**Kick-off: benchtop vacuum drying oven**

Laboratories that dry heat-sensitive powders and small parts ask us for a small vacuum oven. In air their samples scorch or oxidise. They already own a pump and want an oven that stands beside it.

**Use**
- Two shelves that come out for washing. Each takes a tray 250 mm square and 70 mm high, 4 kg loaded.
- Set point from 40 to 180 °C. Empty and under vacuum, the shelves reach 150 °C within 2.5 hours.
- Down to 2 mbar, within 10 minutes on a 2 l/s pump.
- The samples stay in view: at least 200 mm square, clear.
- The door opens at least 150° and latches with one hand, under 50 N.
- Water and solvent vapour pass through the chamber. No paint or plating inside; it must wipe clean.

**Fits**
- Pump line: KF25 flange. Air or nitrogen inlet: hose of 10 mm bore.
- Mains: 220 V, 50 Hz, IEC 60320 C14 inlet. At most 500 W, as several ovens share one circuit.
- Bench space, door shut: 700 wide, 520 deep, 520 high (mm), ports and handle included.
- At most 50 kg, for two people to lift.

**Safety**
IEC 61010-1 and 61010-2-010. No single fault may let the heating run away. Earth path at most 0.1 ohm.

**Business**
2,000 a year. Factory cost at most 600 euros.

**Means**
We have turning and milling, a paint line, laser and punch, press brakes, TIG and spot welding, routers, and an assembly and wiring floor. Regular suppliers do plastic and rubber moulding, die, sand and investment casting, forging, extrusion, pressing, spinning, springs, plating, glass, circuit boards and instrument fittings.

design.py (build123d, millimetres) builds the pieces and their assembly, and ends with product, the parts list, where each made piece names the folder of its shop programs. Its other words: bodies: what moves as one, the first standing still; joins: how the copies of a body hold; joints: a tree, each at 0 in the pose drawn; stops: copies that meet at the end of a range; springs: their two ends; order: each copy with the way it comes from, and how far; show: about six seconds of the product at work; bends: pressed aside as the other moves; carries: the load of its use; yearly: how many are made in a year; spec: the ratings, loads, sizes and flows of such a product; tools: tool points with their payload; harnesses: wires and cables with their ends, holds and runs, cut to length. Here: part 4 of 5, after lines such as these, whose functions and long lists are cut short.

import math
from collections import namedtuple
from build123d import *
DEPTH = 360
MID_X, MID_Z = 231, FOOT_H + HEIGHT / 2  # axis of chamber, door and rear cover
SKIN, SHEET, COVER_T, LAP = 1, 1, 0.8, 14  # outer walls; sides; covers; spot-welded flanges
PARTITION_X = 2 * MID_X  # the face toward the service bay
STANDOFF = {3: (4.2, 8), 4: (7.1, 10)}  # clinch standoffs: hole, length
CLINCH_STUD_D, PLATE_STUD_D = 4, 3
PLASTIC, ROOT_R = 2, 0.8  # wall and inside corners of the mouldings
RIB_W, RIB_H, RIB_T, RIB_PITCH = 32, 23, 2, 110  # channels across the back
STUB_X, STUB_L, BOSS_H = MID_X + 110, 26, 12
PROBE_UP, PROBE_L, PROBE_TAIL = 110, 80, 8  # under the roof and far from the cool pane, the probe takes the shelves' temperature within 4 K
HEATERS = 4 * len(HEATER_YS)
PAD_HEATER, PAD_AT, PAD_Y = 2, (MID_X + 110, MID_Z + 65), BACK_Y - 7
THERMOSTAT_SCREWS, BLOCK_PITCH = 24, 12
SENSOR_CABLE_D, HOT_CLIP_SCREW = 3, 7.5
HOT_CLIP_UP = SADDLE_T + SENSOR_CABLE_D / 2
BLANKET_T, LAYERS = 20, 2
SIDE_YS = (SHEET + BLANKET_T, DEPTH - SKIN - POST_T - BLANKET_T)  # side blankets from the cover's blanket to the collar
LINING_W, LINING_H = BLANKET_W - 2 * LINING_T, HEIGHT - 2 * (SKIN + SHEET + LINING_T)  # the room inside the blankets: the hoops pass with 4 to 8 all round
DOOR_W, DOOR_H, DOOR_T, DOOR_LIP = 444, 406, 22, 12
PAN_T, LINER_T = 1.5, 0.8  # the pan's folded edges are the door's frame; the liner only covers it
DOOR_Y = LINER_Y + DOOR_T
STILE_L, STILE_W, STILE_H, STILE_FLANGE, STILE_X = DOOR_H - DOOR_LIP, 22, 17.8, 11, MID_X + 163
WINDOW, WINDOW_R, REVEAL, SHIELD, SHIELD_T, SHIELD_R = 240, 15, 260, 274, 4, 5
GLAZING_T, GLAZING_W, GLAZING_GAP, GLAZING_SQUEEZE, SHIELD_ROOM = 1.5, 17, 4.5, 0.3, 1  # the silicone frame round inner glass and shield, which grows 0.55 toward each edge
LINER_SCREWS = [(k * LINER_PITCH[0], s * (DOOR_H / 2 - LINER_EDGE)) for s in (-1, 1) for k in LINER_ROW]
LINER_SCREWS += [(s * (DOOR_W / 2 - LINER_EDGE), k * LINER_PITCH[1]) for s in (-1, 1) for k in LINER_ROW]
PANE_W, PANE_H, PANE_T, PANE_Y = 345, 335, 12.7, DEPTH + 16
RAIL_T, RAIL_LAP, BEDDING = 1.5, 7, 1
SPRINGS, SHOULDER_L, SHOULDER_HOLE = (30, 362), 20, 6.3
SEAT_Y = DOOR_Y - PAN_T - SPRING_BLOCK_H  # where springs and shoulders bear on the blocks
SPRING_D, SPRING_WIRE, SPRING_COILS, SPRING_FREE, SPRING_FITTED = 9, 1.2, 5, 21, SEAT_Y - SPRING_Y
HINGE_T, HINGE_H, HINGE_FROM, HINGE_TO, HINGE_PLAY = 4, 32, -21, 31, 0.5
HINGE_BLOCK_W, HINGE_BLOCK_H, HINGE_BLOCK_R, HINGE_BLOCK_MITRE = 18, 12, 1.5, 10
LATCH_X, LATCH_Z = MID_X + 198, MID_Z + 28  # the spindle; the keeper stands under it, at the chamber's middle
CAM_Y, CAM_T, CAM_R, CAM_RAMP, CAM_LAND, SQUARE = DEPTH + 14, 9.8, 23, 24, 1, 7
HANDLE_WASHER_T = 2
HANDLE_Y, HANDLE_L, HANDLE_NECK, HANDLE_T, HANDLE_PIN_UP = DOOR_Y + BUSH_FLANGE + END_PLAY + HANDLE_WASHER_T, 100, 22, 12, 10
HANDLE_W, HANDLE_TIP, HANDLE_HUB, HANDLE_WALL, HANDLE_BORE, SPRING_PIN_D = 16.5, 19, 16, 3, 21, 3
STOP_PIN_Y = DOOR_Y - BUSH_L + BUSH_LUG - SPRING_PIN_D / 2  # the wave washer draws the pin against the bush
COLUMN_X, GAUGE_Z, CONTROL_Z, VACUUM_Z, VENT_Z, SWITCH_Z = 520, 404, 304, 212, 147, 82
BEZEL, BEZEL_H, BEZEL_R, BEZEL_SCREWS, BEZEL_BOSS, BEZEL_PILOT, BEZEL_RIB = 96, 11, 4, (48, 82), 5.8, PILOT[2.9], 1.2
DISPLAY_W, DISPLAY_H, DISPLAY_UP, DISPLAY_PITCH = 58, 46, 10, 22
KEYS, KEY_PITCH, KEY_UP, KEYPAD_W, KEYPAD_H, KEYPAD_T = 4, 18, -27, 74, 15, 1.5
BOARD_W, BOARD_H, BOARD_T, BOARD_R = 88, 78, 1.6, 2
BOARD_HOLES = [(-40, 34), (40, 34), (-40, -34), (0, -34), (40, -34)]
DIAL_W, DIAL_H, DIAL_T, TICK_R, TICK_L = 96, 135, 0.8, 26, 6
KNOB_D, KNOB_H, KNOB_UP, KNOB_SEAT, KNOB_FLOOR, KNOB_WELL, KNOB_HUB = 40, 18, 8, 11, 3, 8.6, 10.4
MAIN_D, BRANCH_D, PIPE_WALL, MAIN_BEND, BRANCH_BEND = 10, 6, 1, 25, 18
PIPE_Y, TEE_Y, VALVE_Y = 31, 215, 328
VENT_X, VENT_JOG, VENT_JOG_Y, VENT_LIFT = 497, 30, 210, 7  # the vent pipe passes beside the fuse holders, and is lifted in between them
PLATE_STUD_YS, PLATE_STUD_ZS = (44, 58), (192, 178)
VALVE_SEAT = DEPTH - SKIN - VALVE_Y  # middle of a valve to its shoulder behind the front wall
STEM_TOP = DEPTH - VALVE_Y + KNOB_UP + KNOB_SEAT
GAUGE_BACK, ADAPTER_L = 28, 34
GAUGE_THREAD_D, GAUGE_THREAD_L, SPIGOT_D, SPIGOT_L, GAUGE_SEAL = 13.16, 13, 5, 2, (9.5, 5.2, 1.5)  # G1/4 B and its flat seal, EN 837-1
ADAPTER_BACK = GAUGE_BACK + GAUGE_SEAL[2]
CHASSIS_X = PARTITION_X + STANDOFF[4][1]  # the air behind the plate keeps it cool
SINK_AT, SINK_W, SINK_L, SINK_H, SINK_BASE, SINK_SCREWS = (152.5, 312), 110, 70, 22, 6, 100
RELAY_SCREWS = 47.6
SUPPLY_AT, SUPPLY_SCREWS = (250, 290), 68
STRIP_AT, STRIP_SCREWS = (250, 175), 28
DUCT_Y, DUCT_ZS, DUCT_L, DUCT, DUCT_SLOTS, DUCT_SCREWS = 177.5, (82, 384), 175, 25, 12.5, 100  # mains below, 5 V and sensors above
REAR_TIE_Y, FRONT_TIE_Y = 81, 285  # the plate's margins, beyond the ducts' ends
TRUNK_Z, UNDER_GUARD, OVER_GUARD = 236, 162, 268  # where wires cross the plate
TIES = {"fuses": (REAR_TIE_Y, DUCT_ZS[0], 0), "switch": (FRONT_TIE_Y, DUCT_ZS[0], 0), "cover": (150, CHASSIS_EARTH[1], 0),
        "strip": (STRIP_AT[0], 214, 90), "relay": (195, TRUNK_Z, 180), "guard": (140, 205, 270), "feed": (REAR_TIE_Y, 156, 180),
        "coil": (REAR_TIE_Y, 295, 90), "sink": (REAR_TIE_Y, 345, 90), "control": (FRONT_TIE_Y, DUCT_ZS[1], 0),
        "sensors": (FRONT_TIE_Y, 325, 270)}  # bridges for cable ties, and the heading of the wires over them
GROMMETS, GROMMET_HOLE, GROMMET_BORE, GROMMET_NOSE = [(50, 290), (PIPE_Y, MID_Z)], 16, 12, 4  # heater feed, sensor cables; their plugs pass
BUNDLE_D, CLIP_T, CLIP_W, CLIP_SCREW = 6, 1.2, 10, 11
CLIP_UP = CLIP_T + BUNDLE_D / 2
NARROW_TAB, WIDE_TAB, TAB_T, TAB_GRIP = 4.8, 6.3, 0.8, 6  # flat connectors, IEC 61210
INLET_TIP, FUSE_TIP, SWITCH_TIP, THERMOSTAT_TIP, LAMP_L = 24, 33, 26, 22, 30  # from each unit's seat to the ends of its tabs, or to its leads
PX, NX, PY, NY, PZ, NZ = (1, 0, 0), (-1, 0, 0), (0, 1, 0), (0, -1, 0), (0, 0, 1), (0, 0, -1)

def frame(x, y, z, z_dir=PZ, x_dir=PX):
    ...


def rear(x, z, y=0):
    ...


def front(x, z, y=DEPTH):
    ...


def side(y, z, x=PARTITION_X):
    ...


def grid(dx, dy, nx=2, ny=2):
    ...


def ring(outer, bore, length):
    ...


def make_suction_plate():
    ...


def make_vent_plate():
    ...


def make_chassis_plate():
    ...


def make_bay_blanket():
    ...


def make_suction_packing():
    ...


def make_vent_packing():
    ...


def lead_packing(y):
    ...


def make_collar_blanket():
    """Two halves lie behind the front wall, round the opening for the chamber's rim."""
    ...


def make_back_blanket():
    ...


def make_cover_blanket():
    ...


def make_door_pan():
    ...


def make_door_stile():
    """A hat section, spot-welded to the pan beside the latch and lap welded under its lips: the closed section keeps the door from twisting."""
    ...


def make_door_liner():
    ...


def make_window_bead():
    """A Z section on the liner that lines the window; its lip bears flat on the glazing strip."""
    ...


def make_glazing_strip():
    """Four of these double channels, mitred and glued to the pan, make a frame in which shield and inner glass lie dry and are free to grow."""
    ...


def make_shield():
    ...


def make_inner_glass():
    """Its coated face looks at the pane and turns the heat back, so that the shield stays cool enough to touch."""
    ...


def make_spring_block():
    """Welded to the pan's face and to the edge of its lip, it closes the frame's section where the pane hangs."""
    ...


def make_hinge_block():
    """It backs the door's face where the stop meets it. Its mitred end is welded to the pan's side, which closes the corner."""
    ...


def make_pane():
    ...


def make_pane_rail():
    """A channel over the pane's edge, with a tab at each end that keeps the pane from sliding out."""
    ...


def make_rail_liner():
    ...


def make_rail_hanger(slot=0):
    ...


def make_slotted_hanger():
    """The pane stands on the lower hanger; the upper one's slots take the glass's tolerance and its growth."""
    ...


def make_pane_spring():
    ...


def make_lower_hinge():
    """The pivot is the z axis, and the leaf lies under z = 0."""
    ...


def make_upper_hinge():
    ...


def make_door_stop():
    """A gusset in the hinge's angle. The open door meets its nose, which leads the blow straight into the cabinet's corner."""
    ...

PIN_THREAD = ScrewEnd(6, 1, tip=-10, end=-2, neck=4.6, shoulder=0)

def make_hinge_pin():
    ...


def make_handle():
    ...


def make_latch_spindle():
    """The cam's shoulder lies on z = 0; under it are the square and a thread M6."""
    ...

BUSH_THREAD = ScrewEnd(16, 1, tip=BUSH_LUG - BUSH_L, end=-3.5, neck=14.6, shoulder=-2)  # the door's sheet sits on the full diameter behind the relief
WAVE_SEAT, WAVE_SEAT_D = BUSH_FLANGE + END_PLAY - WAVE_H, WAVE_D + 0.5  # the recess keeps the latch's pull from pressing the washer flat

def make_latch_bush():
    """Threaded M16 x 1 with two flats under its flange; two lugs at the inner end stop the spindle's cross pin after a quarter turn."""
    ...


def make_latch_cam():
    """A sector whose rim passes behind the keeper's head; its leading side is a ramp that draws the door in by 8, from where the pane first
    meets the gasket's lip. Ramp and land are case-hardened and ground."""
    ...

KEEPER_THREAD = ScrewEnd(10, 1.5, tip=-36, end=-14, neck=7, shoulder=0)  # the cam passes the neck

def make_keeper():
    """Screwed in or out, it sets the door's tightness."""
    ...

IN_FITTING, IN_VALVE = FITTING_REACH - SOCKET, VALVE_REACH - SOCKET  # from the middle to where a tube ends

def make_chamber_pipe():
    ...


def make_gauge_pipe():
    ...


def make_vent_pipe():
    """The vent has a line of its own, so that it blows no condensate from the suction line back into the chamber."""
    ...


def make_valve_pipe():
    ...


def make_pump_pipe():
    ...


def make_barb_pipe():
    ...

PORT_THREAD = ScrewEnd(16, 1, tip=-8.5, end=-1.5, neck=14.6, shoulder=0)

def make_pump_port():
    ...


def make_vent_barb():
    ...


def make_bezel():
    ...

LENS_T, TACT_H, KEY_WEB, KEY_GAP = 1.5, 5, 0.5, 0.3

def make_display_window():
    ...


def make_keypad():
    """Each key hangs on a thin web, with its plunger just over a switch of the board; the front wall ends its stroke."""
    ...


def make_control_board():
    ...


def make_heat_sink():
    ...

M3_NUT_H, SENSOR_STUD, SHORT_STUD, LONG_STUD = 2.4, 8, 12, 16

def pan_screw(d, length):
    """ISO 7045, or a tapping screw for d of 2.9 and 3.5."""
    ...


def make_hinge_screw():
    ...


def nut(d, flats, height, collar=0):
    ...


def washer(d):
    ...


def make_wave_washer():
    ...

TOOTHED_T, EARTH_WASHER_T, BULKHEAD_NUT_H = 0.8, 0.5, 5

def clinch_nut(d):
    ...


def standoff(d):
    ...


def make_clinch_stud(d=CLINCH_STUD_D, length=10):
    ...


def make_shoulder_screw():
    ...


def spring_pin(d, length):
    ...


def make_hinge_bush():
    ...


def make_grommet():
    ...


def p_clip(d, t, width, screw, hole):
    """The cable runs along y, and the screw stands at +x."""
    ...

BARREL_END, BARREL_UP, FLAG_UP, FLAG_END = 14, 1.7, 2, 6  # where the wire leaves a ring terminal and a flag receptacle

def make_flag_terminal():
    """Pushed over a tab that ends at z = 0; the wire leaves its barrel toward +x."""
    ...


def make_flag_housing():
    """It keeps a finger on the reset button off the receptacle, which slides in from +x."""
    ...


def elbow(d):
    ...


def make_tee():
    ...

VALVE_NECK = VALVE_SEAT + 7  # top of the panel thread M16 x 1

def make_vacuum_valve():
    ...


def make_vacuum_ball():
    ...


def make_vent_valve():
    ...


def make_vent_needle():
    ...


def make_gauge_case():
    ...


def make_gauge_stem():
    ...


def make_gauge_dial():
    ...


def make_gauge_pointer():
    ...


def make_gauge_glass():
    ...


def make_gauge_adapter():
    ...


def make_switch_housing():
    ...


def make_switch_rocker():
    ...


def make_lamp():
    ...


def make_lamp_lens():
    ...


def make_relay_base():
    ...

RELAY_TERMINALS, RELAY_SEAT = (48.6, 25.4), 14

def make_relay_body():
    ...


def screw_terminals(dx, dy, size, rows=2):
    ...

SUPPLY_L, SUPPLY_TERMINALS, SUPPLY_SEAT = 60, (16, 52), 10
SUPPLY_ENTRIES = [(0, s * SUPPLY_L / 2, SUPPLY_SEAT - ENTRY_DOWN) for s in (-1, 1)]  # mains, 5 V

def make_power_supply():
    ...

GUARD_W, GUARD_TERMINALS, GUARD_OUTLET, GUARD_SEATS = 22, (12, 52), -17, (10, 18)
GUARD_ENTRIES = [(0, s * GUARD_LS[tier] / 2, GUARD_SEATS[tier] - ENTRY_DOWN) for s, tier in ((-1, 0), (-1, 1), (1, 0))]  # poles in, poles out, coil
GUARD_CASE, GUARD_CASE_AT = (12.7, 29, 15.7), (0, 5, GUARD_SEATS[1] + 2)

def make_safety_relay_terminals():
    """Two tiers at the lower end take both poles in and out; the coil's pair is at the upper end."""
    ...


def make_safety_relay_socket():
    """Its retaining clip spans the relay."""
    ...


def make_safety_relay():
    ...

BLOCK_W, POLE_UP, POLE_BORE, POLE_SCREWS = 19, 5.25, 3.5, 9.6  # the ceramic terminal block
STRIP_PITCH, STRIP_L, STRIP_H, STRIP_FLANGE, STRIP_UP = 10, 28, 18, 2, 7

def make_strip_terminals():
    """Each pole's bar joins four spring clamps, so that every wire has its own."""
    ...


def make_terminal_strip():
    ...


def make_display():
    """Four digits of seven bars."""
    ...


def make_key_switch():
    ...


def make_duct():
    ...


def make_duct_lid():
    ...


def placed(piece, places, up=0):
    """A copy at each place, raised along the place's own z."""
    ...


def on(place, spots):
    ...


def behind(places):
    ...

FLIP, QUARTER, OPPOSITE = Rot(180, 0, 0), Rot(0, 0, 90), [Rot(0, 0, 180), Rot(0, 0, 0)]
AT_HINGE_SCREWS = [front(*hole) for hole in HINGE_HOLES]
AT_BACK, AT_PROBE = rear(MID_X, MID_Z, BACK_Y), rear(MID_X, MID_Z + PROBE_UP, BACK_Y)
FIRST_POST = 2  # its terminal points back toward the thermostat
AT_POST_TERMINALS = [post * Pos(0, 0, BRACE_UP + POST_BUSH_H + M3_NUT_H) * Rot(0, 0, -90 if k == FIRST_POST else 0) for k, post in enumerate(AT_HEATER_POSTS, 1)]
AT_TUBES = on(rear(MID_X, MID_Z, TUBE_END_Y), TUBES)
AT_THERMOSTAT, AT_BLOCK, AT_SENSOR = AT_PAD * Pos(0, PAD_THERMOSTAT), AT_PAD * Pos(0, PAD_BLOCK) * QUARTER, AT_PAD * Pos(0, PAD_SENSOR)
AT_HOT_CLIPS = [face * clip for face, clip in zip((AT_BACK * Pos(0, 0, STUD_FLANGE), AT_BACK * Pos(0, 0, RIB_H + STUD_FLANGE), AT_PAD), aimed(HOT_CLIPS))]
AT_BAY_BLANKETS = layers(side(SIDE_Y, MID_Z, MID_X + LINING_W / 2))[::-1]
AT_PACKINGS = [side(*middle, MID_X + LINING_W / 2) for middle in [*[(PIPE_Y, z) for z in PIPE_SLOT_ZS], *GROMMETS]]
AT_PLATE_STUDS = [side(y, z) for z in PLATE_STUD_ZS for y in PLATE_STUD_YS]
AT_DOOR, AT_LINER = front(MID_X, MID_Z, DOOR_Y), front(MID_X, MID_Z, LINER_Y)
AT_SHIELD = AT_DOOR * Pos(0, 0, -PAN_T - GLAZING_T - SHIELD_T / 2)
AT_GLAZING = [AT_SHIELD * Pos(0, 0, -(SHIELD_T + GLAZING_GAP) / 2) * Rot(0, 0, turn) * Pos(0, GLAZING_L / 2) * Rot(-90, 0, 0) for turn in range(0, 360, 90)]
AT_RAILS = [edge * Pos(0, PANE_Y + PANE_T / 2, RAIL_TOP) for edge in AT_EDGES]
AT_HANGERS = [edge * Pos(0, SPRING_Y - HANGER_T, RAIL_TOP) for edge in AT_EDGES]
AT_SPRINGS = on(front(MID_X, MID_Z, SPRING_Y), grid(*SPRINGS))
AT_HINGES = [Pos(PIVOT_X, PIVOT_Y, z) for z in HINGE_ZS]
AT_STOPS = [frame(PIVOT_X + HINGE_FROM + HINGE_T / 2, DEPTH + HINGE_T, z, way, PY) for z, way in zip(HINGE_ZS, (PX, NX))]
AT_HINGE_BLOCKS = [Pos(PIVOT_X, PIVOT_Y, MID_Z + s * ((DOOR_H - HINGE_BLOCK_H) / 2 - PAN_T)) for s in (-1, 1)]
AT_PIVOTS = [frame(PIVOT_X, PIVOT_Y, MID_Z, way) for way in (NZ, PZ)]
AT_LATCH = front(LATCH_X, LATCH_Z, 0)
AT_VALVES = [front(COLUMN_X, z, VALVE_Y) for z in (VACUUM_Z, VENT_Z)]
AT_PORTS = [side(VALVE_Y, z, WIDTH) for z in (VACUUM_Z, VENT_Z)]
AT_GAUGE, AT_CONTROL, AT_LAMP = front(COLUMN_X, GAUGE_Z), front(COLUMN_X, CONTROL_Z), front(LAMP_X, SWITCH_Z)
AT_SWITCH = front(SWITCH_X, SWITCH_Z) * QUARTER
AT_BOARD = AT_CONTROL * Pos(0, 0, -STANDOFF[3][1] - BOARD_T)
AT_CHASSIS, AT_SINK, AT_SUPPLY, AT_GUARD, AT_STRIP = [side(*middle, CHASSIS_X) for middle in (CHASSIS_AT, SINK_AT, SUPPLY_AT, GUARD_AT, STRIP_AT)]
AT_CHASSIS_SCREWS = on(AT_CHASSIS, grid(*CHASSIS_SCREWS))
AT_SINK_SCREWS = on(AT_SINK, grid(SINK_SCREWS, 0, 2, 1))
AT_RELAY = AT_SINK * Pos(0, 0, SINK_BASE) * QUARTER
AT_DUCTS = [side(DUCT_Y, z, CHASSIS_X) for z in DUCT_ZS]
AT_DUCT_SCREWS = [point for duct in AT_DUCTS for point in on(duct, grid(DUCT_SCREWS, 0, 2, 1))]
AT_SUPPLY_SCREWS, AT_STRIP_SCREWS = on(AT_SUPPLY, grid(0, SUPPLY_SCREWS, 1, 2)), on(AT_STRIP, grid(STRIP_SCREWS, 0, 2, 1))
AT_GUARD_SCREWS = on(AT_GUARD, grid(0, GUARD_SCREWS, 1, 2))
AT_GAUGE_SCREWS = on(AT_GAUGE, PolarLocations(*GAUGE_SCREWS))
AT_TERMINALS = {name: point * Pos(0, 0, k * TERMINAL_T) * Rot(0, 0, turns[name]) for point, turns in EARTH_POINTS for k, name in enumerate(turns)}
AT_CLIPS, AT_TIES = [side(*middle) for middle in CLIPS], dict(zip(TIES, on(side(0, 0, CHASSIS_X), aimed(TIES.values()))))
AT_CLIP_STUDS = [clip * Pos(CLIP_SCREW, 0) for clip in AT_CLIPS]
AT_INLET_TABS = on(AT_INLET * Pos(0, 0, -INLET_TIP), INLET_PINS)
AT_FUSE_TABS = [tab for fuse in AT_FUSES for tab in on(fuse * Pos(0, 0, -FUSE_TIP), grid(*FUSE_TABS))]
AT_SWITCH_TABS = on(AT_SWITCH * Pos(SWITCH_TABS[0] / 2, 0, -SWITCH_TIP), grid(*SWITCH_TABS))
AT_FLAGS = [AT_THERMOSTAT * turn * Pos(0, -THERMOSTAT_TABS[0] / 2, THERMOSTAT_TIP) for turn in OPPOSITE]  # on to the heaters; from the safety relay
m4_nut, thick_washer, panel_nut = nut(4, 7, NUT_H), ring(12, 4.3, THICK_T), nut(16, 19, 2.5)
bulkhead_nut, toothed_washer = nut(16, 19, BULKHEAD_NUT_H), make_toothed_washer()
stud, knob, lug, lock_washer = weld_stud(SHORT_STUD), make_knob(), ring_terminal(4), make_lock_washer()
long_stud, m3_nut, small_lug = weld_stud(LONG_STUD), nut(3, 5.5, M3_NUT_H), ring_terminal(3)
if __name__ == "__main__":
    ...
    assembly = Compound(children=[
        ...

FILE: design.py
        *placed(make_bay_blanket(), AT_BAY_BLANKETS),  # Bay blanket
        *placed(make_collar_blanket(), on(front(MID_X, MID_Z, SIDE_YS[1]), OPPOSITE)),  # Collar blanket
        AT_BACK * Pos(0, 0, RIB_H) * make_back_blanket(),  # Back blanket-1
        AT_BACK * Pos(0, 0, RIB_H + BLANKET_T) * make_cover_blanket(),  # Cover blanket-1

        AT_DOOR * make_door_pan(),  # Door pan-1
        rear(STILE_X, MID_Z, DOOR_Y - PAN_T) * make_door_stile(),  # Door stile-1
        AT_LINER * make_door_liner(),  # Door liner-1
        *placed(pan_screw(3.5, 9.5), behind(on(AT_LINER, LINER_SCREWS))),  # Liner screw
        *placed(make_window_bead(), [AT_LINER * Rot(0, 0, turn) * Pos(0, REVEAL / 2) for turn in range(0, 360, 90)], LINER_T),  # Window bead
        AT_SHIELD * Pos(0, 0, -SHIELD_T / 2) * make_shield(),  # Shield-1
        AT_SHIELD * Pos(0, 0, -1.5 * SHIELD_T - GLAZING_GAP) * make_inner_glass(),  # Inner glass-1
        *placed(make_glazing_strip(), AT_GLAZING),  # Glazing strip
        *placed(make_spring_block(), on(front(MID_X, MID_Z, SEAT_Y), grid(0, SPRINGS[1], 1, 2))),  # Spring block
        *placed(make_hinge_block(), AT_HINGE_BLOCKS, -HINGE_BLOCK_H / 2),  # Hinge block
        front(MID_X, MID_Z, PANE_Y) * make_pane(),  # Pane-1
        *placed(make_pane_rail(), AT_RAILS),  # Pane rail
        *placed(make_rail_liner(), AT_RAILS, -RAIL_T),  # Rail liner
        AT_HANGERS[0] * make_rail_hanger(),  # Rail hanger-1
        AT_HANGERS[1] * make_slotted_hanger(),  # Slotted hanger-1
        *placed(make_pane_spring(), AT_SPRINGS),  # Pane spring
        *placed(make_shoulder_screw(), behind(AT_SPRINGS), -SPRING_FITTED),  # Shoulder screw
        AT_HINGES[0] * make_lower_hinge(),  # Lower hinge-1
        AT_HINGES[1] * make_upper_hinge(),  # Upper hinge-1
        *placed(make_hinge_bush(), [AT_HINGES[0], AT_HINGES[1] * FLIP]),  # Hinge bush
        AT_HINGES[0] * Pos(0, 0, 1) * ring(14, 8, HINGE_PLAY),  # Thrust washer-1
        *placed(make_door_stop(), AT_STOPS, -HINGE_T / 2),  # Door stop
        *placed(make_hinge_screw(), AT_HINGE_SCREWS, HINGE_T),  # Hinge screw
        *placed(make_hinge_pin(), AT_PIVOTS, DOOR_H / 2 - PAN_T),  # Hinge pin
        AT_LATCH * Pos(0, 0, DOOR_Y) * make_latch_bush(),  # Latch bush-1
        AT_LATCH * Pos(0, 0, DOOR_Y - PAN_T - TOOTHED_T) * toothed_washer,  # Bush washer-1
        AT_LATCH * Pos(0, 0, DOOR_Y - PAN_T - TOOTHED_T - BULKHEAD_NUT_H) * QUARTER * bulkhead_nut,  # Bush nut-1
        AT_LATCH * Pos(0, 0, DOOR_Y + WAVE_SEAT) * make_wave_washer(),  # Wave washer-1
        AT_LATCH * Pos(0, 0, HANDLE_Y - HANDLE_WASHER_T) * washer(10),  # Handle washer-1
        AT_LATCH * Pos(0, 0, HANDLE_Y) * make_handle(),  # Handle-1
        AT_LATCH * Pos(0, 0, CAM_Y + CAM_T) * make_latch_spindle(),  # Latch spindle-1
        side(HANDLE_Y + HANDLE_PIN_UP, LATCH_Z, LATCH_X + 8) * spring_pin(SPRING_PIN_D, 16),  # Handle pin-1
        side(STOP_PIN_Y, LATCH_Z, LATCH_X + 8) * spring_pin(SPRING_PIN_D, 16),  # Cross pin-1
        AT_LATCH * Pos(0, 0, CAM_Y) * make_latch_cam(),  # Latch cam-1
        rear(LATCH_X, LATCH_Z, CAM_Y) * washer(6),  # Cam washer-1
        rear(LATCH_X, LATCH_Z, CAM_Y - 1.6) * nut(6, 10, 5.2, 1.8),  # Cam nut-1
        front(LATCH_X, MID_Z, CAM_Y + CAM_T) * make_keeper(),  # Keeper-1
        front(LATCH_X, MID_Z) * nut(10, 16, 5),  # Keeper nut-1

        Pos(STUB_X, PIPE_Y, VACUUM_Z) * elbow(MAIN_D),  # Elbow-1
        frame(COLUMN_X, PIPE_Y, VACUUM_Z, NZ, NX) * make_chamber_pipe(),  # Chamber pipe-1
        Pos(COLUMN_X, TEE_Y, VACUUM_Z) * make_tee(),  # Tee-1
        front(COLUMN_X, VACUUM_Z, TEE_Y + IN_FITTING) * make_valve_pipe(),  # Valve pipe-1
        frame(COLUMN_X, TEE_Y, GAUGE_Z, PX, NZ) * make_gauge_pipe(),  # Gauge pipe-1
        Pos(STUB_X, PIPE_Y, VENT_Z) * elbow(BRANCH_D),  # Vent elbow-1
        Pos(VENT_X, PIPE_Y, VENT_Z) * make_vent_pipe(),  # Vent pipe-1
        AT_PACKINGS[0] * make_suction_packing(),  # Suction packing-1
        AT_PACKINGS[1] * make_vent_packing(),  # Vent packing-1
        AT_PACKINGS[2] * lead_packing(GROMMETS[0][0]),  # Mains packing-1
        AT_PACKINGS[3] * lead_packing(GROMMETS[1][0]),  # Signal packing-1
        side(PIPE_Y, VACUUM_Z) * make_suction_plate(),  # Suction plate-1
        side(PIPE_Y, VENT_Z) * make_vent_plate(),  # Vent plate-1
        *placed(make_clinch_stud(PLATE_STUD_D, 8), AT_PLATE_STUDS, -SHEET),  # Plate stud
        *placed(m3_nut, AT_PLATE_STUDS, SHEET),  # Plate nut
        AT_VALVES[0] * make_vacuum_valve(),  # Vacuum valve-1
        AT_VALVES[0] * make_vacuum_ball(),  # Vacuum ball-1
        AT_VALVES[1] * make_vent_valve(),  # Vent valve-1
        AT_VALVES[1] * make_vent_needle(),  # Vent needle-1
        *placed(panel_nut, AT_VALVES, DEPTH - VALVE_Y + DIAL_T),  # Valve nut
        front(COLUMN_X, VACUUM_Z, DEPTH + KNOB_UP) * knob,  # Vacuum knob-1
        front(COLUMN_X, VENT_Z, DEPTH + KNOB_UP) * knob,  # Vent knob-1
        *placed(pan_screw(3, 8), AT_VALVES, STEM_TOP + KNOB_FLOOR),  # Knob screw
        side(VALVE_Y, VACUUM_Z, COLUMN_X + IN_VALVE) * make_pump_pipe(),  # Pump pipe-1
        side(VALVE_Y, VENT_Z, COLUMN_X + IN_VALVE) * make_barb_pipe(),  # Barb pipe-1
        AT_PORTS[0] * make_pump_port(),  # Pump port-1
        AT_PORTS[1] * make_vent_barb(),  # Vent barb-1
        *placed(toothed_washer, AT_PORTS, -SHEET - TOOTHED_T),  # Port washer
        *placed(bulkhead_nut, AT_PORTS, -SHEET - TOOTHED_T - BULKHEAD_NUT_H),  # Port nut
        AT_GAUGE * make_gauge_case(),  # Gauge case-1
        AT_GAUGE * Pos(0, 0, -GAUGE_BACK) * make_gauge_stem(),  # Gauge stem-1
        AT_GAUGE * Pos(0, 0, 2) * make_gauge_dial(),  # Gauge dial-1
        AT_GAUGE * Pos(0, 0, 2.5) * Rot(0, 0, -135) * make_gauge_pointer(),  # Gauge pointer-1
        AT_GAUGE * Pos(0, 0, 5.5) * make_gauge_glass(),  # Gauge glass-1
        AT_GAUGE * Pos(0, 0, -ADAPTER_BACK - GAUGE_THREAD_L) * ring(*GAUGE_SEAL),  # Gauge seal-1
        AT_GAUGE * Pos(0, 0, -ADAPTER_BACK) * make_gauge_adapter(),  # Gauge adapter-1
        *placed(clinch_nut(3), behind(AT_GAUGE_SCREWS), SKIN),  # Gauge nut
        *placed(pan_screw(3, 6), AT_GAUGE_SCREWS, 1.5),  # Gauge screw

        AT_CONTROL * make_bezel(),  # Bezel-1
        AT_CONTROL * Pos(0, DISPLAY_UP, BEZEL_H - PLASTIC - LENS_T) * make_display_window(),  # Display window-1
        AT_CONTROL * Pos(0, KEY_UP) * make_keypad(),  # Keypad-1
        *placed(pan_screw(2.9, 9.5), on(AT_CONTROL * FLIP, grid(*BEZEL_SCREWS)), SKIN),  # Bezel screw
        AT_BOARD * make_control_board(),  # Control board-1
        *placed(standoff(3), behind(on(AT_CONTROL, BOARD_HOLES))),  # Board standoff
        *placed(pan_screw(3, 6), behind(on(AT_BOARD, BOARD_HOLES))),  # Board screw
        *placed(make_display(), on(AT_BOARD * Pos(0, DISPLAY_UP), grid(0, DISPLAY_PITCH, 1, 2)), BOARD_T),  # Display
        *placed(make_key_switch(), on(AT_BOARD * Pos(0, KEY_UP), grid(KEY_PITCH, 0, KEYS, 1)), BOARD_T),  # Key switch
        AT_SWITCH * make_switch_housing(),  # Switch housing-1
        AT_SWITCH * Pos(0, 0, 1.1) * Rot(0, -8, 0) * make_switch_rocker(),  # Switch rocker-1
        AT_LAMP * make_lamp(),  # Lamp-1
        AT_LAMP * Pos(0, 0, 1.8) * make_lamp_lens(),  # Lamp lens-1
        AT_LAMP * Pos(0, 0, -SKIN - 2) * nut(10, 13, 2),  # Lamp nut-1
        AT_CHASSIS * Pos(0, 0, -SHEET) * make_chassis_plate(),  # Chassis plate-1
        *placed(standoff(4), AT_CHASSIS_SCREWS, -SHEET - STANDOFF[4][1]),  # Chassis standoff
        *placed(pan_screw(4, 8), AT_CHASSIS_SCREWS),  # Chassis screw
        AT_SINK * make_heat_sink(),  # Heat sink-1
        *placed(clinch_nut(4), behind(AT_SINK_SCREWS), SHEET),  # Sink nut
        *placed(pan_screw(4, 8), AT_SINK_SCREWS, SINK_BASE / 2),  # Sink screw
        AT_RELAY * make_relay_base(),  # Relay base-1
        AT_RELAY * make_relay_body(),  # Relay body-1
        AT_RELAY * Pos(0, 0, RELAY_SEAT) * screw_terminals(*RELAY_TERMINALS, 9),  # Relay terminals-1
        *placed(pan_screw(4, 8), on(AT_RELAY, grid(RELAY_SCREWS, 0, 2, 1)), 3),  # Relay screw
        AT_SUPPLY * make_power_supply(),  # Power supply-1
        AT_SUPPLY * Pos(0, 0, SUPPLY_SEAT) * screw_terminals(*SUPPLY_TERMINALS, 7),  # Supply terminals-1
        *placed(pan_screw(3, 6), AT_SUPPLY_SCREWS, 2),  # Supply screw

        AT_GUARD * make_safety_relay_socket(),  # Safety relay socket-1
        AT_GUARD * make_safety_relay_terminals(),  # Safety relay terminals-1
        AT_GUARD * Pos(GUARD_CASE_AT) * make_safety_relay(),  # Safety relay-1
        *placed(pan_screw(3, 6), AT_GUARD_SCREWS, 2),  # Socket screw
        AT_STRIP * make_terminal_strip(),  # Terminal strip-1
        AT_STRIP * make_strip_terminals(),  # Strip terminals-1
        *placed(pan_screw(3, 6), AT_STRIP_SCREWS, STRIP_FLANGE),  # Strip screw
        *placed(make_duct(), AT_DUCTS),  # Duct
        *placed(make_duct_lid(), AT_DUCTS, DUCT),  # Duct lid
        *placed(pan_screw(3, 6), AT_DUCT_SCREWS, 1.5),  # Duct screw
        *placed(clinch_nut(3), behind(AT_SUPPLY_SCREWS + AT_STRIP_SCREWS + AT_DUCT_SCREWS + AT_GUARD_SCREWS), SHEET),  # Chassis nut
        *placed(make_grommet(), [side(*point) for point in GROMMETS]),  # Grommet
        *placed(p_clip(BUNDLE_D, CLIP_T, CLIP_W, CLIP_SCREW, 4.4), AT_CLIPS),  # Cable clip
        *placed(make_clinch_stud(), AT_CLIP_STUDS, -SHEET),  # Clip stud
        *placed(washer(4), AT_CLIP_STUDS, 2 * CLIP_T),  # Clip washer
        *placed(m4_nut, AT_CLIP_STUDS, 2 * CLIP_T + 0.8),  # Clip nut
        *placed(make_flag_terminal(), AT_FLAGS),  # Flag terminal
        *placed(make_flag_housing(), AT_FLAGS),  # Flag housing
    ])


# Wiring. In a run, a number is the free length to the next hold or end, and a point is where the fitter bends the wire.

LOAD_A, SUPPLY_A, LAMP_A, BOARD_A, COIL_A, INPUT_A, SENSOR_A = 1.8, 0.05, 0.002, 0.4, 0.08, 0.015, 0.001
MAINS_A = LOAD_A + SUPPLY_A
LIVE, NEUTRAL, EARTH = "0.75 mm2 brown", "0.75 mm2 blue", "1.5 mm2 green-yellow"  # in the bay, PVC for 90 C
HOT = "mica glass 450 C"  # nickel-plated copper, wherever a wire enters the hot compartment
ON_CHAMBER, ON_CHASSIS, EARTHED = "Flag terminal-1", "Duct screw-1", "Earth nut-4"  # the steps after which wires are laid
BEHIND_PAD, BREAKOUT_X = PAD_Y - 8, MID_X + LINING_W / 2 - 5  # leads run between pad and back blanket, and part just inside the packings
LOW, HIGH = 7, 16  # wires' heights over the chassis plate: the first laid, and those that cross them
BEND = 12  # from an end or hold to the corner after it


def xyz(vector):
    return [round(value, 3) + 0 for value in vector]


def spot(place, x, y, z):
    return (place * Pos(x, y, z)).position


def at(node, **changes):
    """The point of an end or hold, with some coordinates changed."""
    return xyz(changes.get(axis, value) for axis, value in zip("xyz", node["at"]))


def off(node, x=0, y=0, z=0):
    return xyz(Vector(node["at"]) + (x, y, z))


def duct_slot(k, y, up=LOW):
    """Through the nearest slot of duct k, from the side of the units to its middle."""
    slot = DUCT_Y + round((y - DUCT_Y) / DUCT_SLOTS) * DUCT_SLOTS
    return [[CHASSIS_X + up, slot, DUCT_ZS[k - 1] + z] for z in ((DUCT + 5) / 2 * (1 if k == 1 else -1), 0)]


def wire_end(copy, by, point, out, **words):
    return {"on": copy, "by": by, "at": xyz(point), "out": xyz(out), **words}


def clamp_row(copy, place, entry, pitch):
    return wire_end(copy, "ferrule", spot(place, *entry), PZ if entry[1] > 0 else NZ, row=xyz(PY), pitch=pitch)


def relay_fork(d, aside, up):
    seat = spot(AT_SINK, aside * RELAY_TERMINALS[1] / 2, up * RELAY_TERMINALS[0] / 2, SINK_BASE + RELAY_SEAT + 1)
    return wire_end("Relay terminals-1", f"fork M{d}", seat, (0, 0, up), row=xyz(PX))


def push_on(copy, width, tab, out, **words):
    return wire_end(copy, f"spade {width} insulated", tab.position, out, row=xyz(Plane(tab).y_dir), **words)


def eye(stud, name):
    seat = Plane(AT_TERMINALS[name])
    return wire_end(stud, "ring M4", seat.origin, seat.x_dir, row=xyz(seat.z_dir))


def bare_eye(stud, d, place, terminal, **words):
    """Terminals in the hot compartment are nickel-plated and have no plastic on them."""
    seat = Plane(place)
    return wire_end(stud, f"ring M{d}", spot(place, BARREL_END, 0, BARREL_UP), seat.x_dir, row=xyz(seat.z_dir), drawn=terminal, **words)


def post_end(k, **words):
    return bare_eye(f"Heater post-{k}", 3, AT_POST_TERMINALS[k - 1], f"Post terminal-{k}", **words)


def flag_end(k):
    flag = AT_FLAGS[k - 1]
    return wire_end("Thermostat tabs-1", f"flag {WIDE_TAB}", spot(flag, FLAG_END, 0, FLAG_UP), Plane(flag).x_dir, drawn=f"Flag terminal-{k}")


def block_end(pole):
    return wire_end("Ceramic block terminals-1", "ferrule bare nickel", spot(AT_BLOCK, pole * BLOCK_PITCH, -BLOCK_W / 2, POLE_UP), PX)


def hold(point, along, **words):
    return {"at": xyz(point), "along": xyz(along), **words}


def clipped(copy, place, up):
    return hold(spot(place, 0, 0, up), Plane(place).y_dir, by=copy, after=copy)


def tied(name, d=5):
    """All ties are threaded through their bridges before the chassis goes in."""
    return hold(spot(AT_TIES[name], 0, 0, d / 2), Plane(AT_TIES[name]).x_dir, tie="Chassis plate-1")


def dressed(*via, duct=None, **words):
    return {"via": list(via), "dressed": True, **({"in": f"Duct-{duct}"} if duct else {}), **words}


def harness(name, after, nodes, runs, **lists):
    ends = {key: node for key, node in nodes.items() if "along" not in node}
    return {"name": name, "after": after, "ends": ends, "holds": {key: node for key, node in nodes.items() if key not in ends}, "runs": runs, **lists}


def single(name, after, wire, start, finish, *way, formed=False):
    net, *size = wire
    run = ["a", *way, "b"]
    return harness(name, after, {"a": start, "b": finish}, [dressed(*run) if formed else run], wires=[[net, "a.1", "b.1", *size]])


def heater_leads():
    """The string runs from the thermostat round the rear four heaters, through a tube to the front four, and through another back to the thermal fuse."""
    wires = [(f"H{k}", f"0.75 mm2 white {HOT}", LOAD_A) for k in range(HEATERS + 1)]
    corners = {1: (1, 8), 2: (7, 6), 3: (5, 4), 5: (12, 13), 6: (14, 15), 7: (16, 9)}  # the posts that each short link joins
    beside, over = [tube.position for tube in AT_TUBES]
    flag, first, last, block = flag_end(1), post_end(FIRST_POST), post_end(10), block_end(1)
    rear_end, front_end = post_end(3), post_end(11, fitted_in_place=True)
    return [
        single("Thermostat lead", ON_CHAMBER, wires[0], flag, first, 115, off(flag, x=-BEND), off(flag, x=-BEND, y=16), at(first, y=BEHIND_PAD), formed=True),
        *[single(f"Heater link {k}", ON_CHAMBER, wires[k], post_end(a), post_end(b), 75) for k, (a, b) in corners.items()],
        single("Heater link 4", ON_CHAMBER, wires[4], rear_end, front_end, 210, at(rear_end, z=beside.Z), at(front_end, z=beside.Z), formed=True),
        single("Heater return", ON_CHAMBER, wires[8], last, block, 340, at(last, x=over.X), at(last, x=over.X, y=BEHIND_PAD), at(block, x=over.X), formed=True),
    ]


def chassis_harness():
    """From the strip to the power supply, and through the solid state relay to the safety relay's lower tier."""
    n = {"strip": clamp_row("Strip terminals-1", AT_STRIP, (0, STRIP_L / 2, STRIP_UP), STRIP_PITCH / 2),
         "supply": clamp_row("Supply terminals-1", AT_SUPPLY, SUPPLY_ENTRIES[0], SUPPLY_TERMINALS[0]),
         "relay_in": relay_fork(4, 1, -1), "relay_out": relay_fork(4, -1, -1),
         "guard": clamp_row("Safety relay terminals-1", AT_GUARD, GUARD_ENTRIES[0], GUARD_TERMINALS[0]),
         "t1": tied("strip", 6), "t2": tied("relay"), "t3": tied("guard")}
    return harness("Chassis", ON_CHASSIS, n, [
        dressed("strip", 22, "t1", 43, "supply"),
        dressed("t1", 72, at(n["t1"], z=TRUNK_Z), "t2", 78, at(n["t3"], z=TRUNK_Z), "t3", 90, at(n["t3"], z=UNDER_GUARD), at(n["guard"], z=UNDER_GUARD), "guard"),
        ["t2", 62, "relay_in"], ["relay_out", 76, "t3"]],
        wires=[["N", "strip.1", "guard.1", NEUTRAL, LOAD_A], ["N", "strip.2", "supply.1", NEUTRAL, SUPPLY_A],
               ["L", "strip.3", "relay_in.1", LIVE, LOAD_A], ["L", "strip.4", "supply.2", LIVE, SUPPLY_A],
               ["L_PULSED", "relay_out.1", "guard.2", "0.75 mm2 black", LOAD_A]])


def control_harness():
    """One plug on the board takes the 5 V and drives both relays."""
    n = {"board": {"board": "Control board-1", "ref": "J1", "after": EARTHED},
         "supply": clamp_row("Supply terminals-1", AT_SUPPLY, SUPPLY_ENTRIES[1], SUPPLY_TERMINALS[0]),
         "plus": relay_fork(3, -1, 1), "minus": relay_fork(3, 1, 1),
         "coil": clamp_row("Safety relay terminals-1", AT_GUARD, GUARD_ENTRIES[2], GUARD_TERMINALS[0]),
         "t1": tied("coil", 3), "t2": tied("sink", 3), "y": hold(spot(AT_DUCTS[1], DUCT_SLOTS, 0, LOW), PY), "t3": tied("control")}
    return harness("Control", ON_CHASSIS, n, [
        dressed("coil", 72, at(n["coil"], z=OVER_GUARD), at(n["t1"], z=OVER_GUARD), "t1", 51, "t2"),
        dressed("t2", 148, at(n["y"], y=REAR_TIE_Y), "y", 96, "t3", duct=2),
        *[dressed(name, length, *duct_slot(2, n[name]["at"][1]), "y", duct=2) for name, length in (("plus", 90), ("minus", 65))],
        dressed("supply", 90, *duct_slot(2, SUPPLY_AT[0]), "t3"),
        ["t3", 100, "board"]],
        wires=[["VIN", "supply.1", "board.1", "AWG22 red", BOARD_A], ["GND", "supply.2", "board.2", "AWG22 black", BOARD_A],
               ["SSR_PLUS", "board.3", "plus.1", "AWG22 violet", INPUT_A], ["SSR_MINUS", "board.4", "minus.1", "AWG22 grey", INPUT_A],
               ["VIN", "board.5", "coil.1", "AWG22 orange", COIL_A], ["COIL", "board.6", "coil.2", "AWG22 white", COIL_A]])


def earth_leads():
    """The cover's lead is long enough to stand the cover beside the oven; its loop is bent away from the louvres."""
    inlet, first = push_on("Inlet pins-1", NARROW_TAB, AT_INLET_TABS[2], PY), eye("Earth screw-1", "inlet")
    onward, chassis = eye("Earth screw-1", "to chassis"), eye("Chassis earth stud-1", "chassis")
    tie, cover = tied("cover", 3), eye("Cover earth stud-1", "cover")
    return [
        single("Inlet earth", "Gauge screw-1", ("PE", EARTH), inlet, first,
               122, off(inlet, x=-12, y=25, z=5), off(inlet, x=-31, y=8, z=-5), off(first, y=9, z=-34)),
        single("Chassis earth", "Earth nut-2", ("PE", EARTH), onward, chassis, 100, off(onward, y=12, z=-24), off(chassis, x=6, y=-42)),
        harness("Cover earth", "Earth nut-3", {"a": eye("Chassis earth stud-1", "to cover"), "b": cover, "t": tie},
                [dressed("a", 28, "t", 300, off(tie, x=30, y=80), off(tie, x=55, y=115), off(tie, x=80, y=85), off(cover, x=-15, y=38, z=-22), "b")],
                wires=[["PE", "a.1", "b.1", f"{EARTH} flex"]]),
    ]


def feed_harness():
    """Both poles and the chamber's earth pass the partition in one glass sleeve, whose ends are bound with glass tape."""
    y, z = GROMMETS[0]
    n = {"guard": clamp_row("Safety relay terminals-1", AT_GUARD, GUARD_ENTRIES[1], GUARD_TERMINALS[0]), "earth": eye("Earth screw-1", "to chamber"),
         "thermostat": flag_end(2), "block": block_end(-1), "chamber": bare_eye("Bonding stud-1", 4, AT_TERMINALS["chamber"], "Ring terminal-1"),
         "t": tied("feed"), "y1": hold((CHASSIS_X + 5, y, PLATE_STUD_ZS[0]), PZ), "c": clipped("Cable clip-1", AT_CLIPS[0], CLIP_UP),
         "y2": hold((BREAKOUT_X, y, z), NX)}
    return harness("Heater feed", "Flag terminal-2", n, [
        ["guard", 56, "t"], dressed("t", 64, at(n["y1"], z=TIES["feed"][1]), "y1"), ["earth", 68, "y1"],
        dressed("y1", 56, "c", 103, off(n["c"], z=BEND), off(n["c"], x=14, z=28), at(n["y2"], x=PARTITION_X + 18), "y2", cover="white glass sleeve"),
        ["y2", 61, "block"],
        dressed("y2", 112, off(n["y2"], x=-20), at(n["thermostat"], x=BREAKOUT_X - 20, y=y), off(n["thermostat"], x=25), "thermostat"),
        dressed("y2", 92, off(n["y2"], x=-15), at(n["chamber"], x=BREAKOUT_X - 15), "chamber")],
        wires=[["N_HEAT", "guard.1", "block.1", f"{NEUTRAL} {HOT}", LOAD_A], ["L_HEAT", "guard.2", "thermostat.1", f"{LIVE} {HOT}", LOAD_A],
               ["PE", "earth.1", "chamber.1", f"{EARTH} {HOT}"]])


def inlet_leads():
    """No fuse of the oven guards these two, so they are short and as thick as the cord's cores."""
    live, neutral = [push_on("Inlet pins-1", NARROW_TAB, tab, PY) for tab in AT_INLET_TABS[:2]]
    upper, lower = [push_on(f"Fuse holder-{k}", NARROW_TAB, tab, PY) for k, tab in enumerate(AT_FUSE_TABS[1::2], 1)]
    return [single("Inlet live", EARTHED, ("L_IN", "1 mm2 brown", MAINS_A), live, upper, 105, off(live, x=8, y=36, z=6), off(upper, y=34, z=-12)),
            single("Inlet neutral", EARTHED, ("N_IN", "1 mm2 blue", MAINS_A), neutral, lower, 64, off(neutral, x=4, y=30, z=20))]


def mains_harness():
    """From the fuses along the lower duct to the switch, back to the strip, and on to the lamp."""
    n = {**{name: push_on(f"Fuse holder-{k}", NARROW_TAB, AT_FUSE_TABS[2 * k - 2], PY) for k, name in enumerate(("fuse_l", "fuse_n"), 1)},
         **{name: push_on("Switch housing-1", WIDE_TAB, tab, NY, keyed="marker sleeve")
            for name, tab in zip(("in_n", "out_n", "in_l", "out_l"), AT_SWITCH_TABS)},
         "lamp": wire_end("Lamp-1", "lead", spot(AT_LAMP, 0, 0, -LAMP_L), NY, row=xyz(PX), pitch=4),
         "strip": clamp_row("Strip terminals-1", AT_STRIP, (0, -STRIP_L / 2, STRIP_UP), STRIP_PITCH / 2),
         "t1": tied("fuses"), "t2": tied("switch", 6)}
    n["y"] = hold(off(n["fuse_n"], x=-8, y=22, z=-20), NZ)
    return harness("Mains", EARTHED, n, [
        dressed("fuse_l", 55, off(n["fuse_l"], y=22), "y"), dressed("fuse_n", 30, off(n["fuse_n"], y=22), "y"),
        dressed("y", 66, off(n["y"], z=-20), off(n["t1"], x=2, y=-16), "t1"),
        dressed("t1", 206, off(n["t1"], x=5, y=20), off(n["t2"], x=5, y=-25), "t2", duct=1),
        dressed("strip", 110, *duct_slot(1, STRIP_AT[0], HIGH), "t2"),
        *[["t2", length, name] for name, length in (("in_n", 50), ("out_n", 50), ("in_l", 58), ("out_l", 58), ("lamp", 98))]],
        wires=[["L_FUSED", "fuse_l.1", "in_l.1", LIVE, MAINS_A], ["N_FUSED", "fuse_n.1", "in_n.1", NEUTRAL, MAINS_A],
               ["N", "out_n.1", "strip.1", NEUTRAL, MAINS_A], ["L", "out_l.1", "strip.4", LIVE, MAINS_A],
               ["N", "strip.2", "lamp.1", "0.5 mm2 blue", LAMP_A], ["L", "strip.3", "lamp.2", "0.5 mm2 brown", LAMP_A]])


def sensor_harness():
    """The sensors come with their cables and plugs; each screen is earthed at its sensor's sheath only."""
    n = {"probe": wire_end("Temperature probe-1", "lead", spot(AT_PROBE, 0, 0, BOSS_H + 1 + PROBE_TAIL), NY),
         "wall": wire_end("Wall sensor-1", "lead", spot(AT_SENSOR, BARREL_END, 0, HOT_CLIP_UP), PX),
         "j2": {"board": "Control board-1", "ref": "J2"}, "j3": {"board": "Control board-1", "ref": "J3"},
         **{f"s{k}": clipped(f"Sensor clip-{k}", clip, HOT_CLIP_UP) for k, clip in enumerate(AT_HOT_CLIPS, 1)},
         "y": hold((BREAKOUT_X, *GROMMETS[1]), PX), "c": clipped("Cable clip-2", AT_CLIPS[1], CLIP_UP), "t": tied("sensors", BUNDLE_D)}
    mouths = [xyz(spot(AT_DUCTS[1], s * (DUCT_L + BUNDLE_D) / 2, 0, HIGH)) for s in (-1, 1)]
    return harness("Sensors", EARTHED, n, [
        ["probe", 102, off(n["probe"], y=-18, z=-18), "s1", 80, "s2", 131, "y"], ["wall", 12, "s3", 66, off(n["y"], x=-22, y=16, z=8), "y"],
        ["y", 148, at(n["y"], x=PARTITION_X), off(n["c"], x=14, z=-73), "c"], dressed("c", 330, *mouths, "t", duct=2),
        ["t", 90, "j2"], ["t", 105, "j3"]],
        cables=[{"kind": "3x0.22 screened grey glass cable", "d": SENSOR_CABLE_D, "from": "probe", "to": "j2",
                 "cores": [["RTD_A", "1", "1", "white", SENSOR_A], ["RTD_B", "2", "2", "red", SENSOR_A], ["RTD_C", "3", "3", "red", SENSOR_A]]},
                {"kind": "2x0.22 screened grey glass cable", "d": SENSOR_CABLE_D, "from": "wall", "to": "j3",
                 "cores": [["RTD_W", "1", "1", "white", SENSOR_A], ["RTD_A", "2", "2", "red", SENSOR_A]]}])


HARNESSES = [*heater_leads(), chassis_harness(), control_harness(), *earth_leads(), feed_harness(), *inlet_leads(), mains_harness(), sensor_harness()]


# The product

def made(material, finish, *names, **words):
    return {name: {"folder": name.lower().replace(" ", "_"), "material": material, "finish": finish, **words} for name in names}


def standard(size, *names, **words):
    return {name: {"bought": size, **words} for name in names}


def bought(name, material, finish, grams, *threads, **words):
    return {"bought": name, "material": material, "finish": finish, "grams": grams, **({"threads": list(threads)} if threads else {}), **words}


def male(d, pitch, z0, z1, x=0, y=0):
    return {"male": True, "d": d, "pitch": pitch, "from": [x, y, z0], "to": [x, y, z1]}


def male_end(screw):
    return [male(screw.d, screw.pitch, screw.end, screw.tip)]


def female(*sizes):
    return {**male(*sizes), "male": False}


DC01, S235, C45, SS304, BRASS = "steel DC01", "mild steel S235", "steel C45", "stainless steel 304", "brass C360"
PAINT, STAINLESS, ZINC, GREY, BLACK = "#cfd0cb paint", "stainless steel", "zinc steel", "#c5cace plastic", "black plastic"
INLET = "mains inlet IEC 60320 C14, screw flange, 250 V 10 A"
FUSE_HOLDER = "panel fuse holder 5 x 20, M12x1, 250 V 10 A"
SWITCH = "double-pole mains rocker switch, illuminated, snap-in 28.5 x 22, 16 A 250 V"
LAMP = "neon indicator lamp 10 mm, 230 V, with leads of 0.5 mm2, 300 long"
RELAY = "zero-crossing solid state relay, 60 x 45, load 250 V AC 10 A, input 3 to 32 V DC"
GUARD = "two-pole plug-in relay on a screw-terminal socket with retaining clip, open at rest, 250 V AC 8 A, coil 5 V DC 0.4 W, reinforced insulation"
SUPPLY = "encapsulated power supply 230 V AC to 5 V DC, 5 W, screw terminals"
STRIP = "two-pole spring-clamp terminal strip with fixing flanges, four wires a pole, to 2.5 mm2, 500 V 24 A"
BLOCK = "three-pole ceramic screw clamp terminal block for 4 mm2, 450 V, 350 C"
THERMOSTAT = "snap-action limit thermostat with ceramic body and manual reset, opens at 260 C, 250 V 10 A"
FLAG = "flag crimp receptacle 6.3 x 0.8, nickel-plated steel, with ceramic housing, 300 C"
PROBE = "Pt100 temperature sensor 4 x 80, M10x1, 400 C, with 890 mm of screened three-core glass cable and a JST XH plug"
WALL_SENSOR = "Pt100 surface temperature sensor in a ring lug M3, insulated, 400 C, with 670 mm of screened two-core glass cable and a JST XH plug"
THERMAL_FUSE = "thermal fuse 280 C in an insulating ceramic case 8 x 16, 10 A, 250 V"
BALL_VALVE = "angle ball valve, 10 mm tube, panel thread M16x1, stainless steel, PTFE seats"
NEEDLE_VALVE = "angle needle valve, 6 mm tube, panel thread M16x1, stainless steel"
GAUGE = "Bourdon vacuum gauge 60 mm, 0 to -0.1 MPa, front flange, back entry G1/4"
PACKINGS = ["Suction packing", "Vent packing", "Mains packing", "Signal packing"]
VALVE_THREAD, STEM_THREAD = male(16, 1, VALVE_SEAT, VALVE_NECK), female(3, 0.5, STEM_TOP, STEM_TOP - 8)

MADE = {
    **made(DC01, PAINT, "Back and floor", "Front and top", "Hinge side", "Bay side", "Partition", "Cover rail", "Rear cover", "Side cover",
           "Floor beam", "Front post", "Door pan", "Door stile", "Door liner", "Window bead"),
    **made("galvanised steel DX51D", ZINC, "Chassis plate", "Inlet strap", "Suction plate", "Vent plate"),
    **made(S235, PAINT, "Foot plate", "Hinge plate", "Spring block"),
    **made(S235, PAINT, "Hinge block", threads=[female(6, 1, 0, HINGE_BLOCK_H)]),
    **made(S235, "chrome", "Lower hinge", "Upper hinge", "Door stop"),
    **made("case-hardening steel 16MnCr5", "nickel", "Latch cam"),
    **made("rubber NBR", "black rubber", "Foot"),
    **made("polyester film", "#dce0e3 plastic", "Rating label"),
    **made("polyester film", "#ececea plastic", "Earth label"),
    **made("aluminium 5052-H32", "blue anodised aluminium", "Dial plate"),
    **made("ABS V0", GREY, "Power panel"),
    # The hottest wall reaches 265 C in use, 295 when the thermostat opens and 320 when the thermal fuse does. There 304 still has a proof stress
    # of 107 MPa; the air's load makes 50 in the walls (85 at weld toes) and 67 in the hoops
    **made(SS304, STAINLESS, "Chamber half", "Chamber back", "Chamber rim", "Back rib", "Hoop half"),
    **made(SS304, STAINLESS, "Runner", "Chamber lug", "Chamber bracket", "Probe boss", "Chamber stub", "Vent stub", "Heater brace",
           "Pane rail", "Rail hanger", "Slotted hanger", "Chamber pipe", "Valve pipe", "Gauge pipe", "Vent pipe", "Pump pipe", "Barb pipe"),
    **made(SS304, STAINLESS, "Pane spring"),
    **made(SS304, STAINLESS, "Pump port", "Vent barb", threads=male_end(PORT_THREAD)),
    **made(C45, "nickel", "Hinge pin", threads=male_end(PIN_THREAD)),
    **made(C45, "nickel", "Latch spindle"),
    **made("stainless steel 303", STAINLESS, "Keeper", threads=male_end(KEEPER_THREAD)),
    **made("stainless steel 303", STAINLESS, "Lug sleeve"),
    **made("silicone", "black rubber", "Gasket", "Rail liner", "Glazing strip"),
    **made("silicone", "#b9b6ae rubber", "Keypad"),
    **made("aluminium 5052-H32", "aluminium", "Shelf", "Heater sheath", "Thermostat pad"),
    **made("mica sheet", "#b8a47c plastic", "Inner mica", "Mica card", "Outer mica"),
    **made("ceramic fibre board", "#e9e4d4 felt", "Floor blanket", "Roof blanket", "Side blanket", "Bay blanket", "Back blanket", "Cover blanket",
           "Base blanket", "Collar blanket"),
    **made("PC", "clear", "Shield"),  # the inner glass keeps it to about 81 C
    **made("acrylic", "clear", "Display window"),
    **made(BRASS, "chrome", "Latch bush", threads=male_end(BUSH_THREAD)),
    **made("zinc", "black paint", "Handle"),
    **made("PA6-GF30", BLACK, "Vacuum knob", folder="knob"),
    **made("PA6-GF30", "#c0281e plastic", "Vent knob", folder="knob"),
    **made("ABS V0", "dark grey plastic", "Bezel"),
    **made("FR4", "green plastic", "Control board"),
    **made("aluminium 6063-T6", "aluminium", "Heat sink"),
}

STANDARD = {
    **standard("ISO7045 M3x6", "Board screw", "Gauge screw", "Supply screw", "Socket screw", "Strip screw", "Duct screw"),
    **standard("ISO7045 M3x8", "Knob screw"),
    **standard("ISO7045 M4x8", "Side screw", "Chassis screw", "Sink screw", "Relay screw"),
    **standard("ISO7045 M4x10", "Cover screw"),
    **standard("ISO7045 M4x25", "Earth screw"),
    **standard("ISO7045 M5x8", "Floor screw"),
    **standard("ISO7045 M6x20", "Foot screw"),
    **standard("ISO4762 M6x16", "Hinge screw", finish=ZINC),
    **standard("TAPPING 2.9x9.5", "Bezel screw"),
    **standard("TAPPING 3.5x9.5", "Liner screw"),
    **standard("ISO10511 M3", "Inlet nut"),
    **standard("ISO4032 M3", "Plate nut"),
    **standard("ISO4032 M4", "Earth nut", "Clip nut"),
    **standard("ISO4035 M10", "Keeper nut"),
    **standard("ISO7040 M6", "Cam nut"),
    **standard("ISO7089 M4", "Cover washer", "Clip washer"),
    **standard("ISO7089 M6", "Foot washer", "Cam washer"),
    **standard("ISO7089 M10", "Handle washer"),
    **standard("CLINCH M3", "Gauge nut", "Chassis nut"),
    **standard("CLINCH M4", "Side nut", "Sink nut"),
    **standard("CLINCH M6", "Foot nut", "Hinge nut"),
    **standard("STANDOFF M3x8", "Board standoff"),
    **standard("STANDOFF M4x10", "Cover standoff", "Chassis standoff"),
    **standard("STUD M3x8", "Plate stud"),
    **standard("STUD M4x10", "Clip stud", "Chassis earth stud"),
    # On the hot chamber: A2, put in with anti-seize paste
    **standard("ISO7045 M3x6", "Thermostat screw", "Fuse clip screw", "Sensor screw", finish=STAINLESS),
    **standard("ISO7045 M3x16", "Block screw", finish=STAINLESS),
    **standard("CLINCH M3", "Pad nut", finish=STAINLESS),
    **standard("ISO4032 M3", "Post nut", "Terminal nut", "Sensor nut", finish=STAINLESS),
    **standard("ISO4032 M4", "Bracket nut", "Brace nut", "Brace lock nut", "Lug nut", "Bonding nut", finish=STAINLESS),
    **standard("ISO7089 M4", "Brace washer", finish=STAINLESS),
}

BOUGHT = {
    **dict.fromkeys(["Bracket stud", "Bonding stud"], bought("weld stud M4 x 12, ISO 13918 PT, stainless A2", SS304, STAINLESS, 1.1, male(4, 0.7, 2, SHORT_STUD))),
    **dict.fromkeys(["Brace stud", "Lug stud"], bought("weld stud M4 x 16, ISO 13918 PT, stainless A2", SS304, STAINLESS, 1.4, male(4, 0.7, 2, LONG_STUD))),
    **dict.fromkeys(["Bush nut", "Port nut"], bought("panel nut M16x1, hexagon 19, 5 thick, brass", BRASS, "nickel", 4.6, female(16, 1, 0, BULKHEAD_NUT_H))),
    **dict.fromkeys(["Bush washer", "Port washer"], bought("internal-tooth lock washer 16.2 x 22 x 0.8", "spring steel", ZINC, 0.9)),
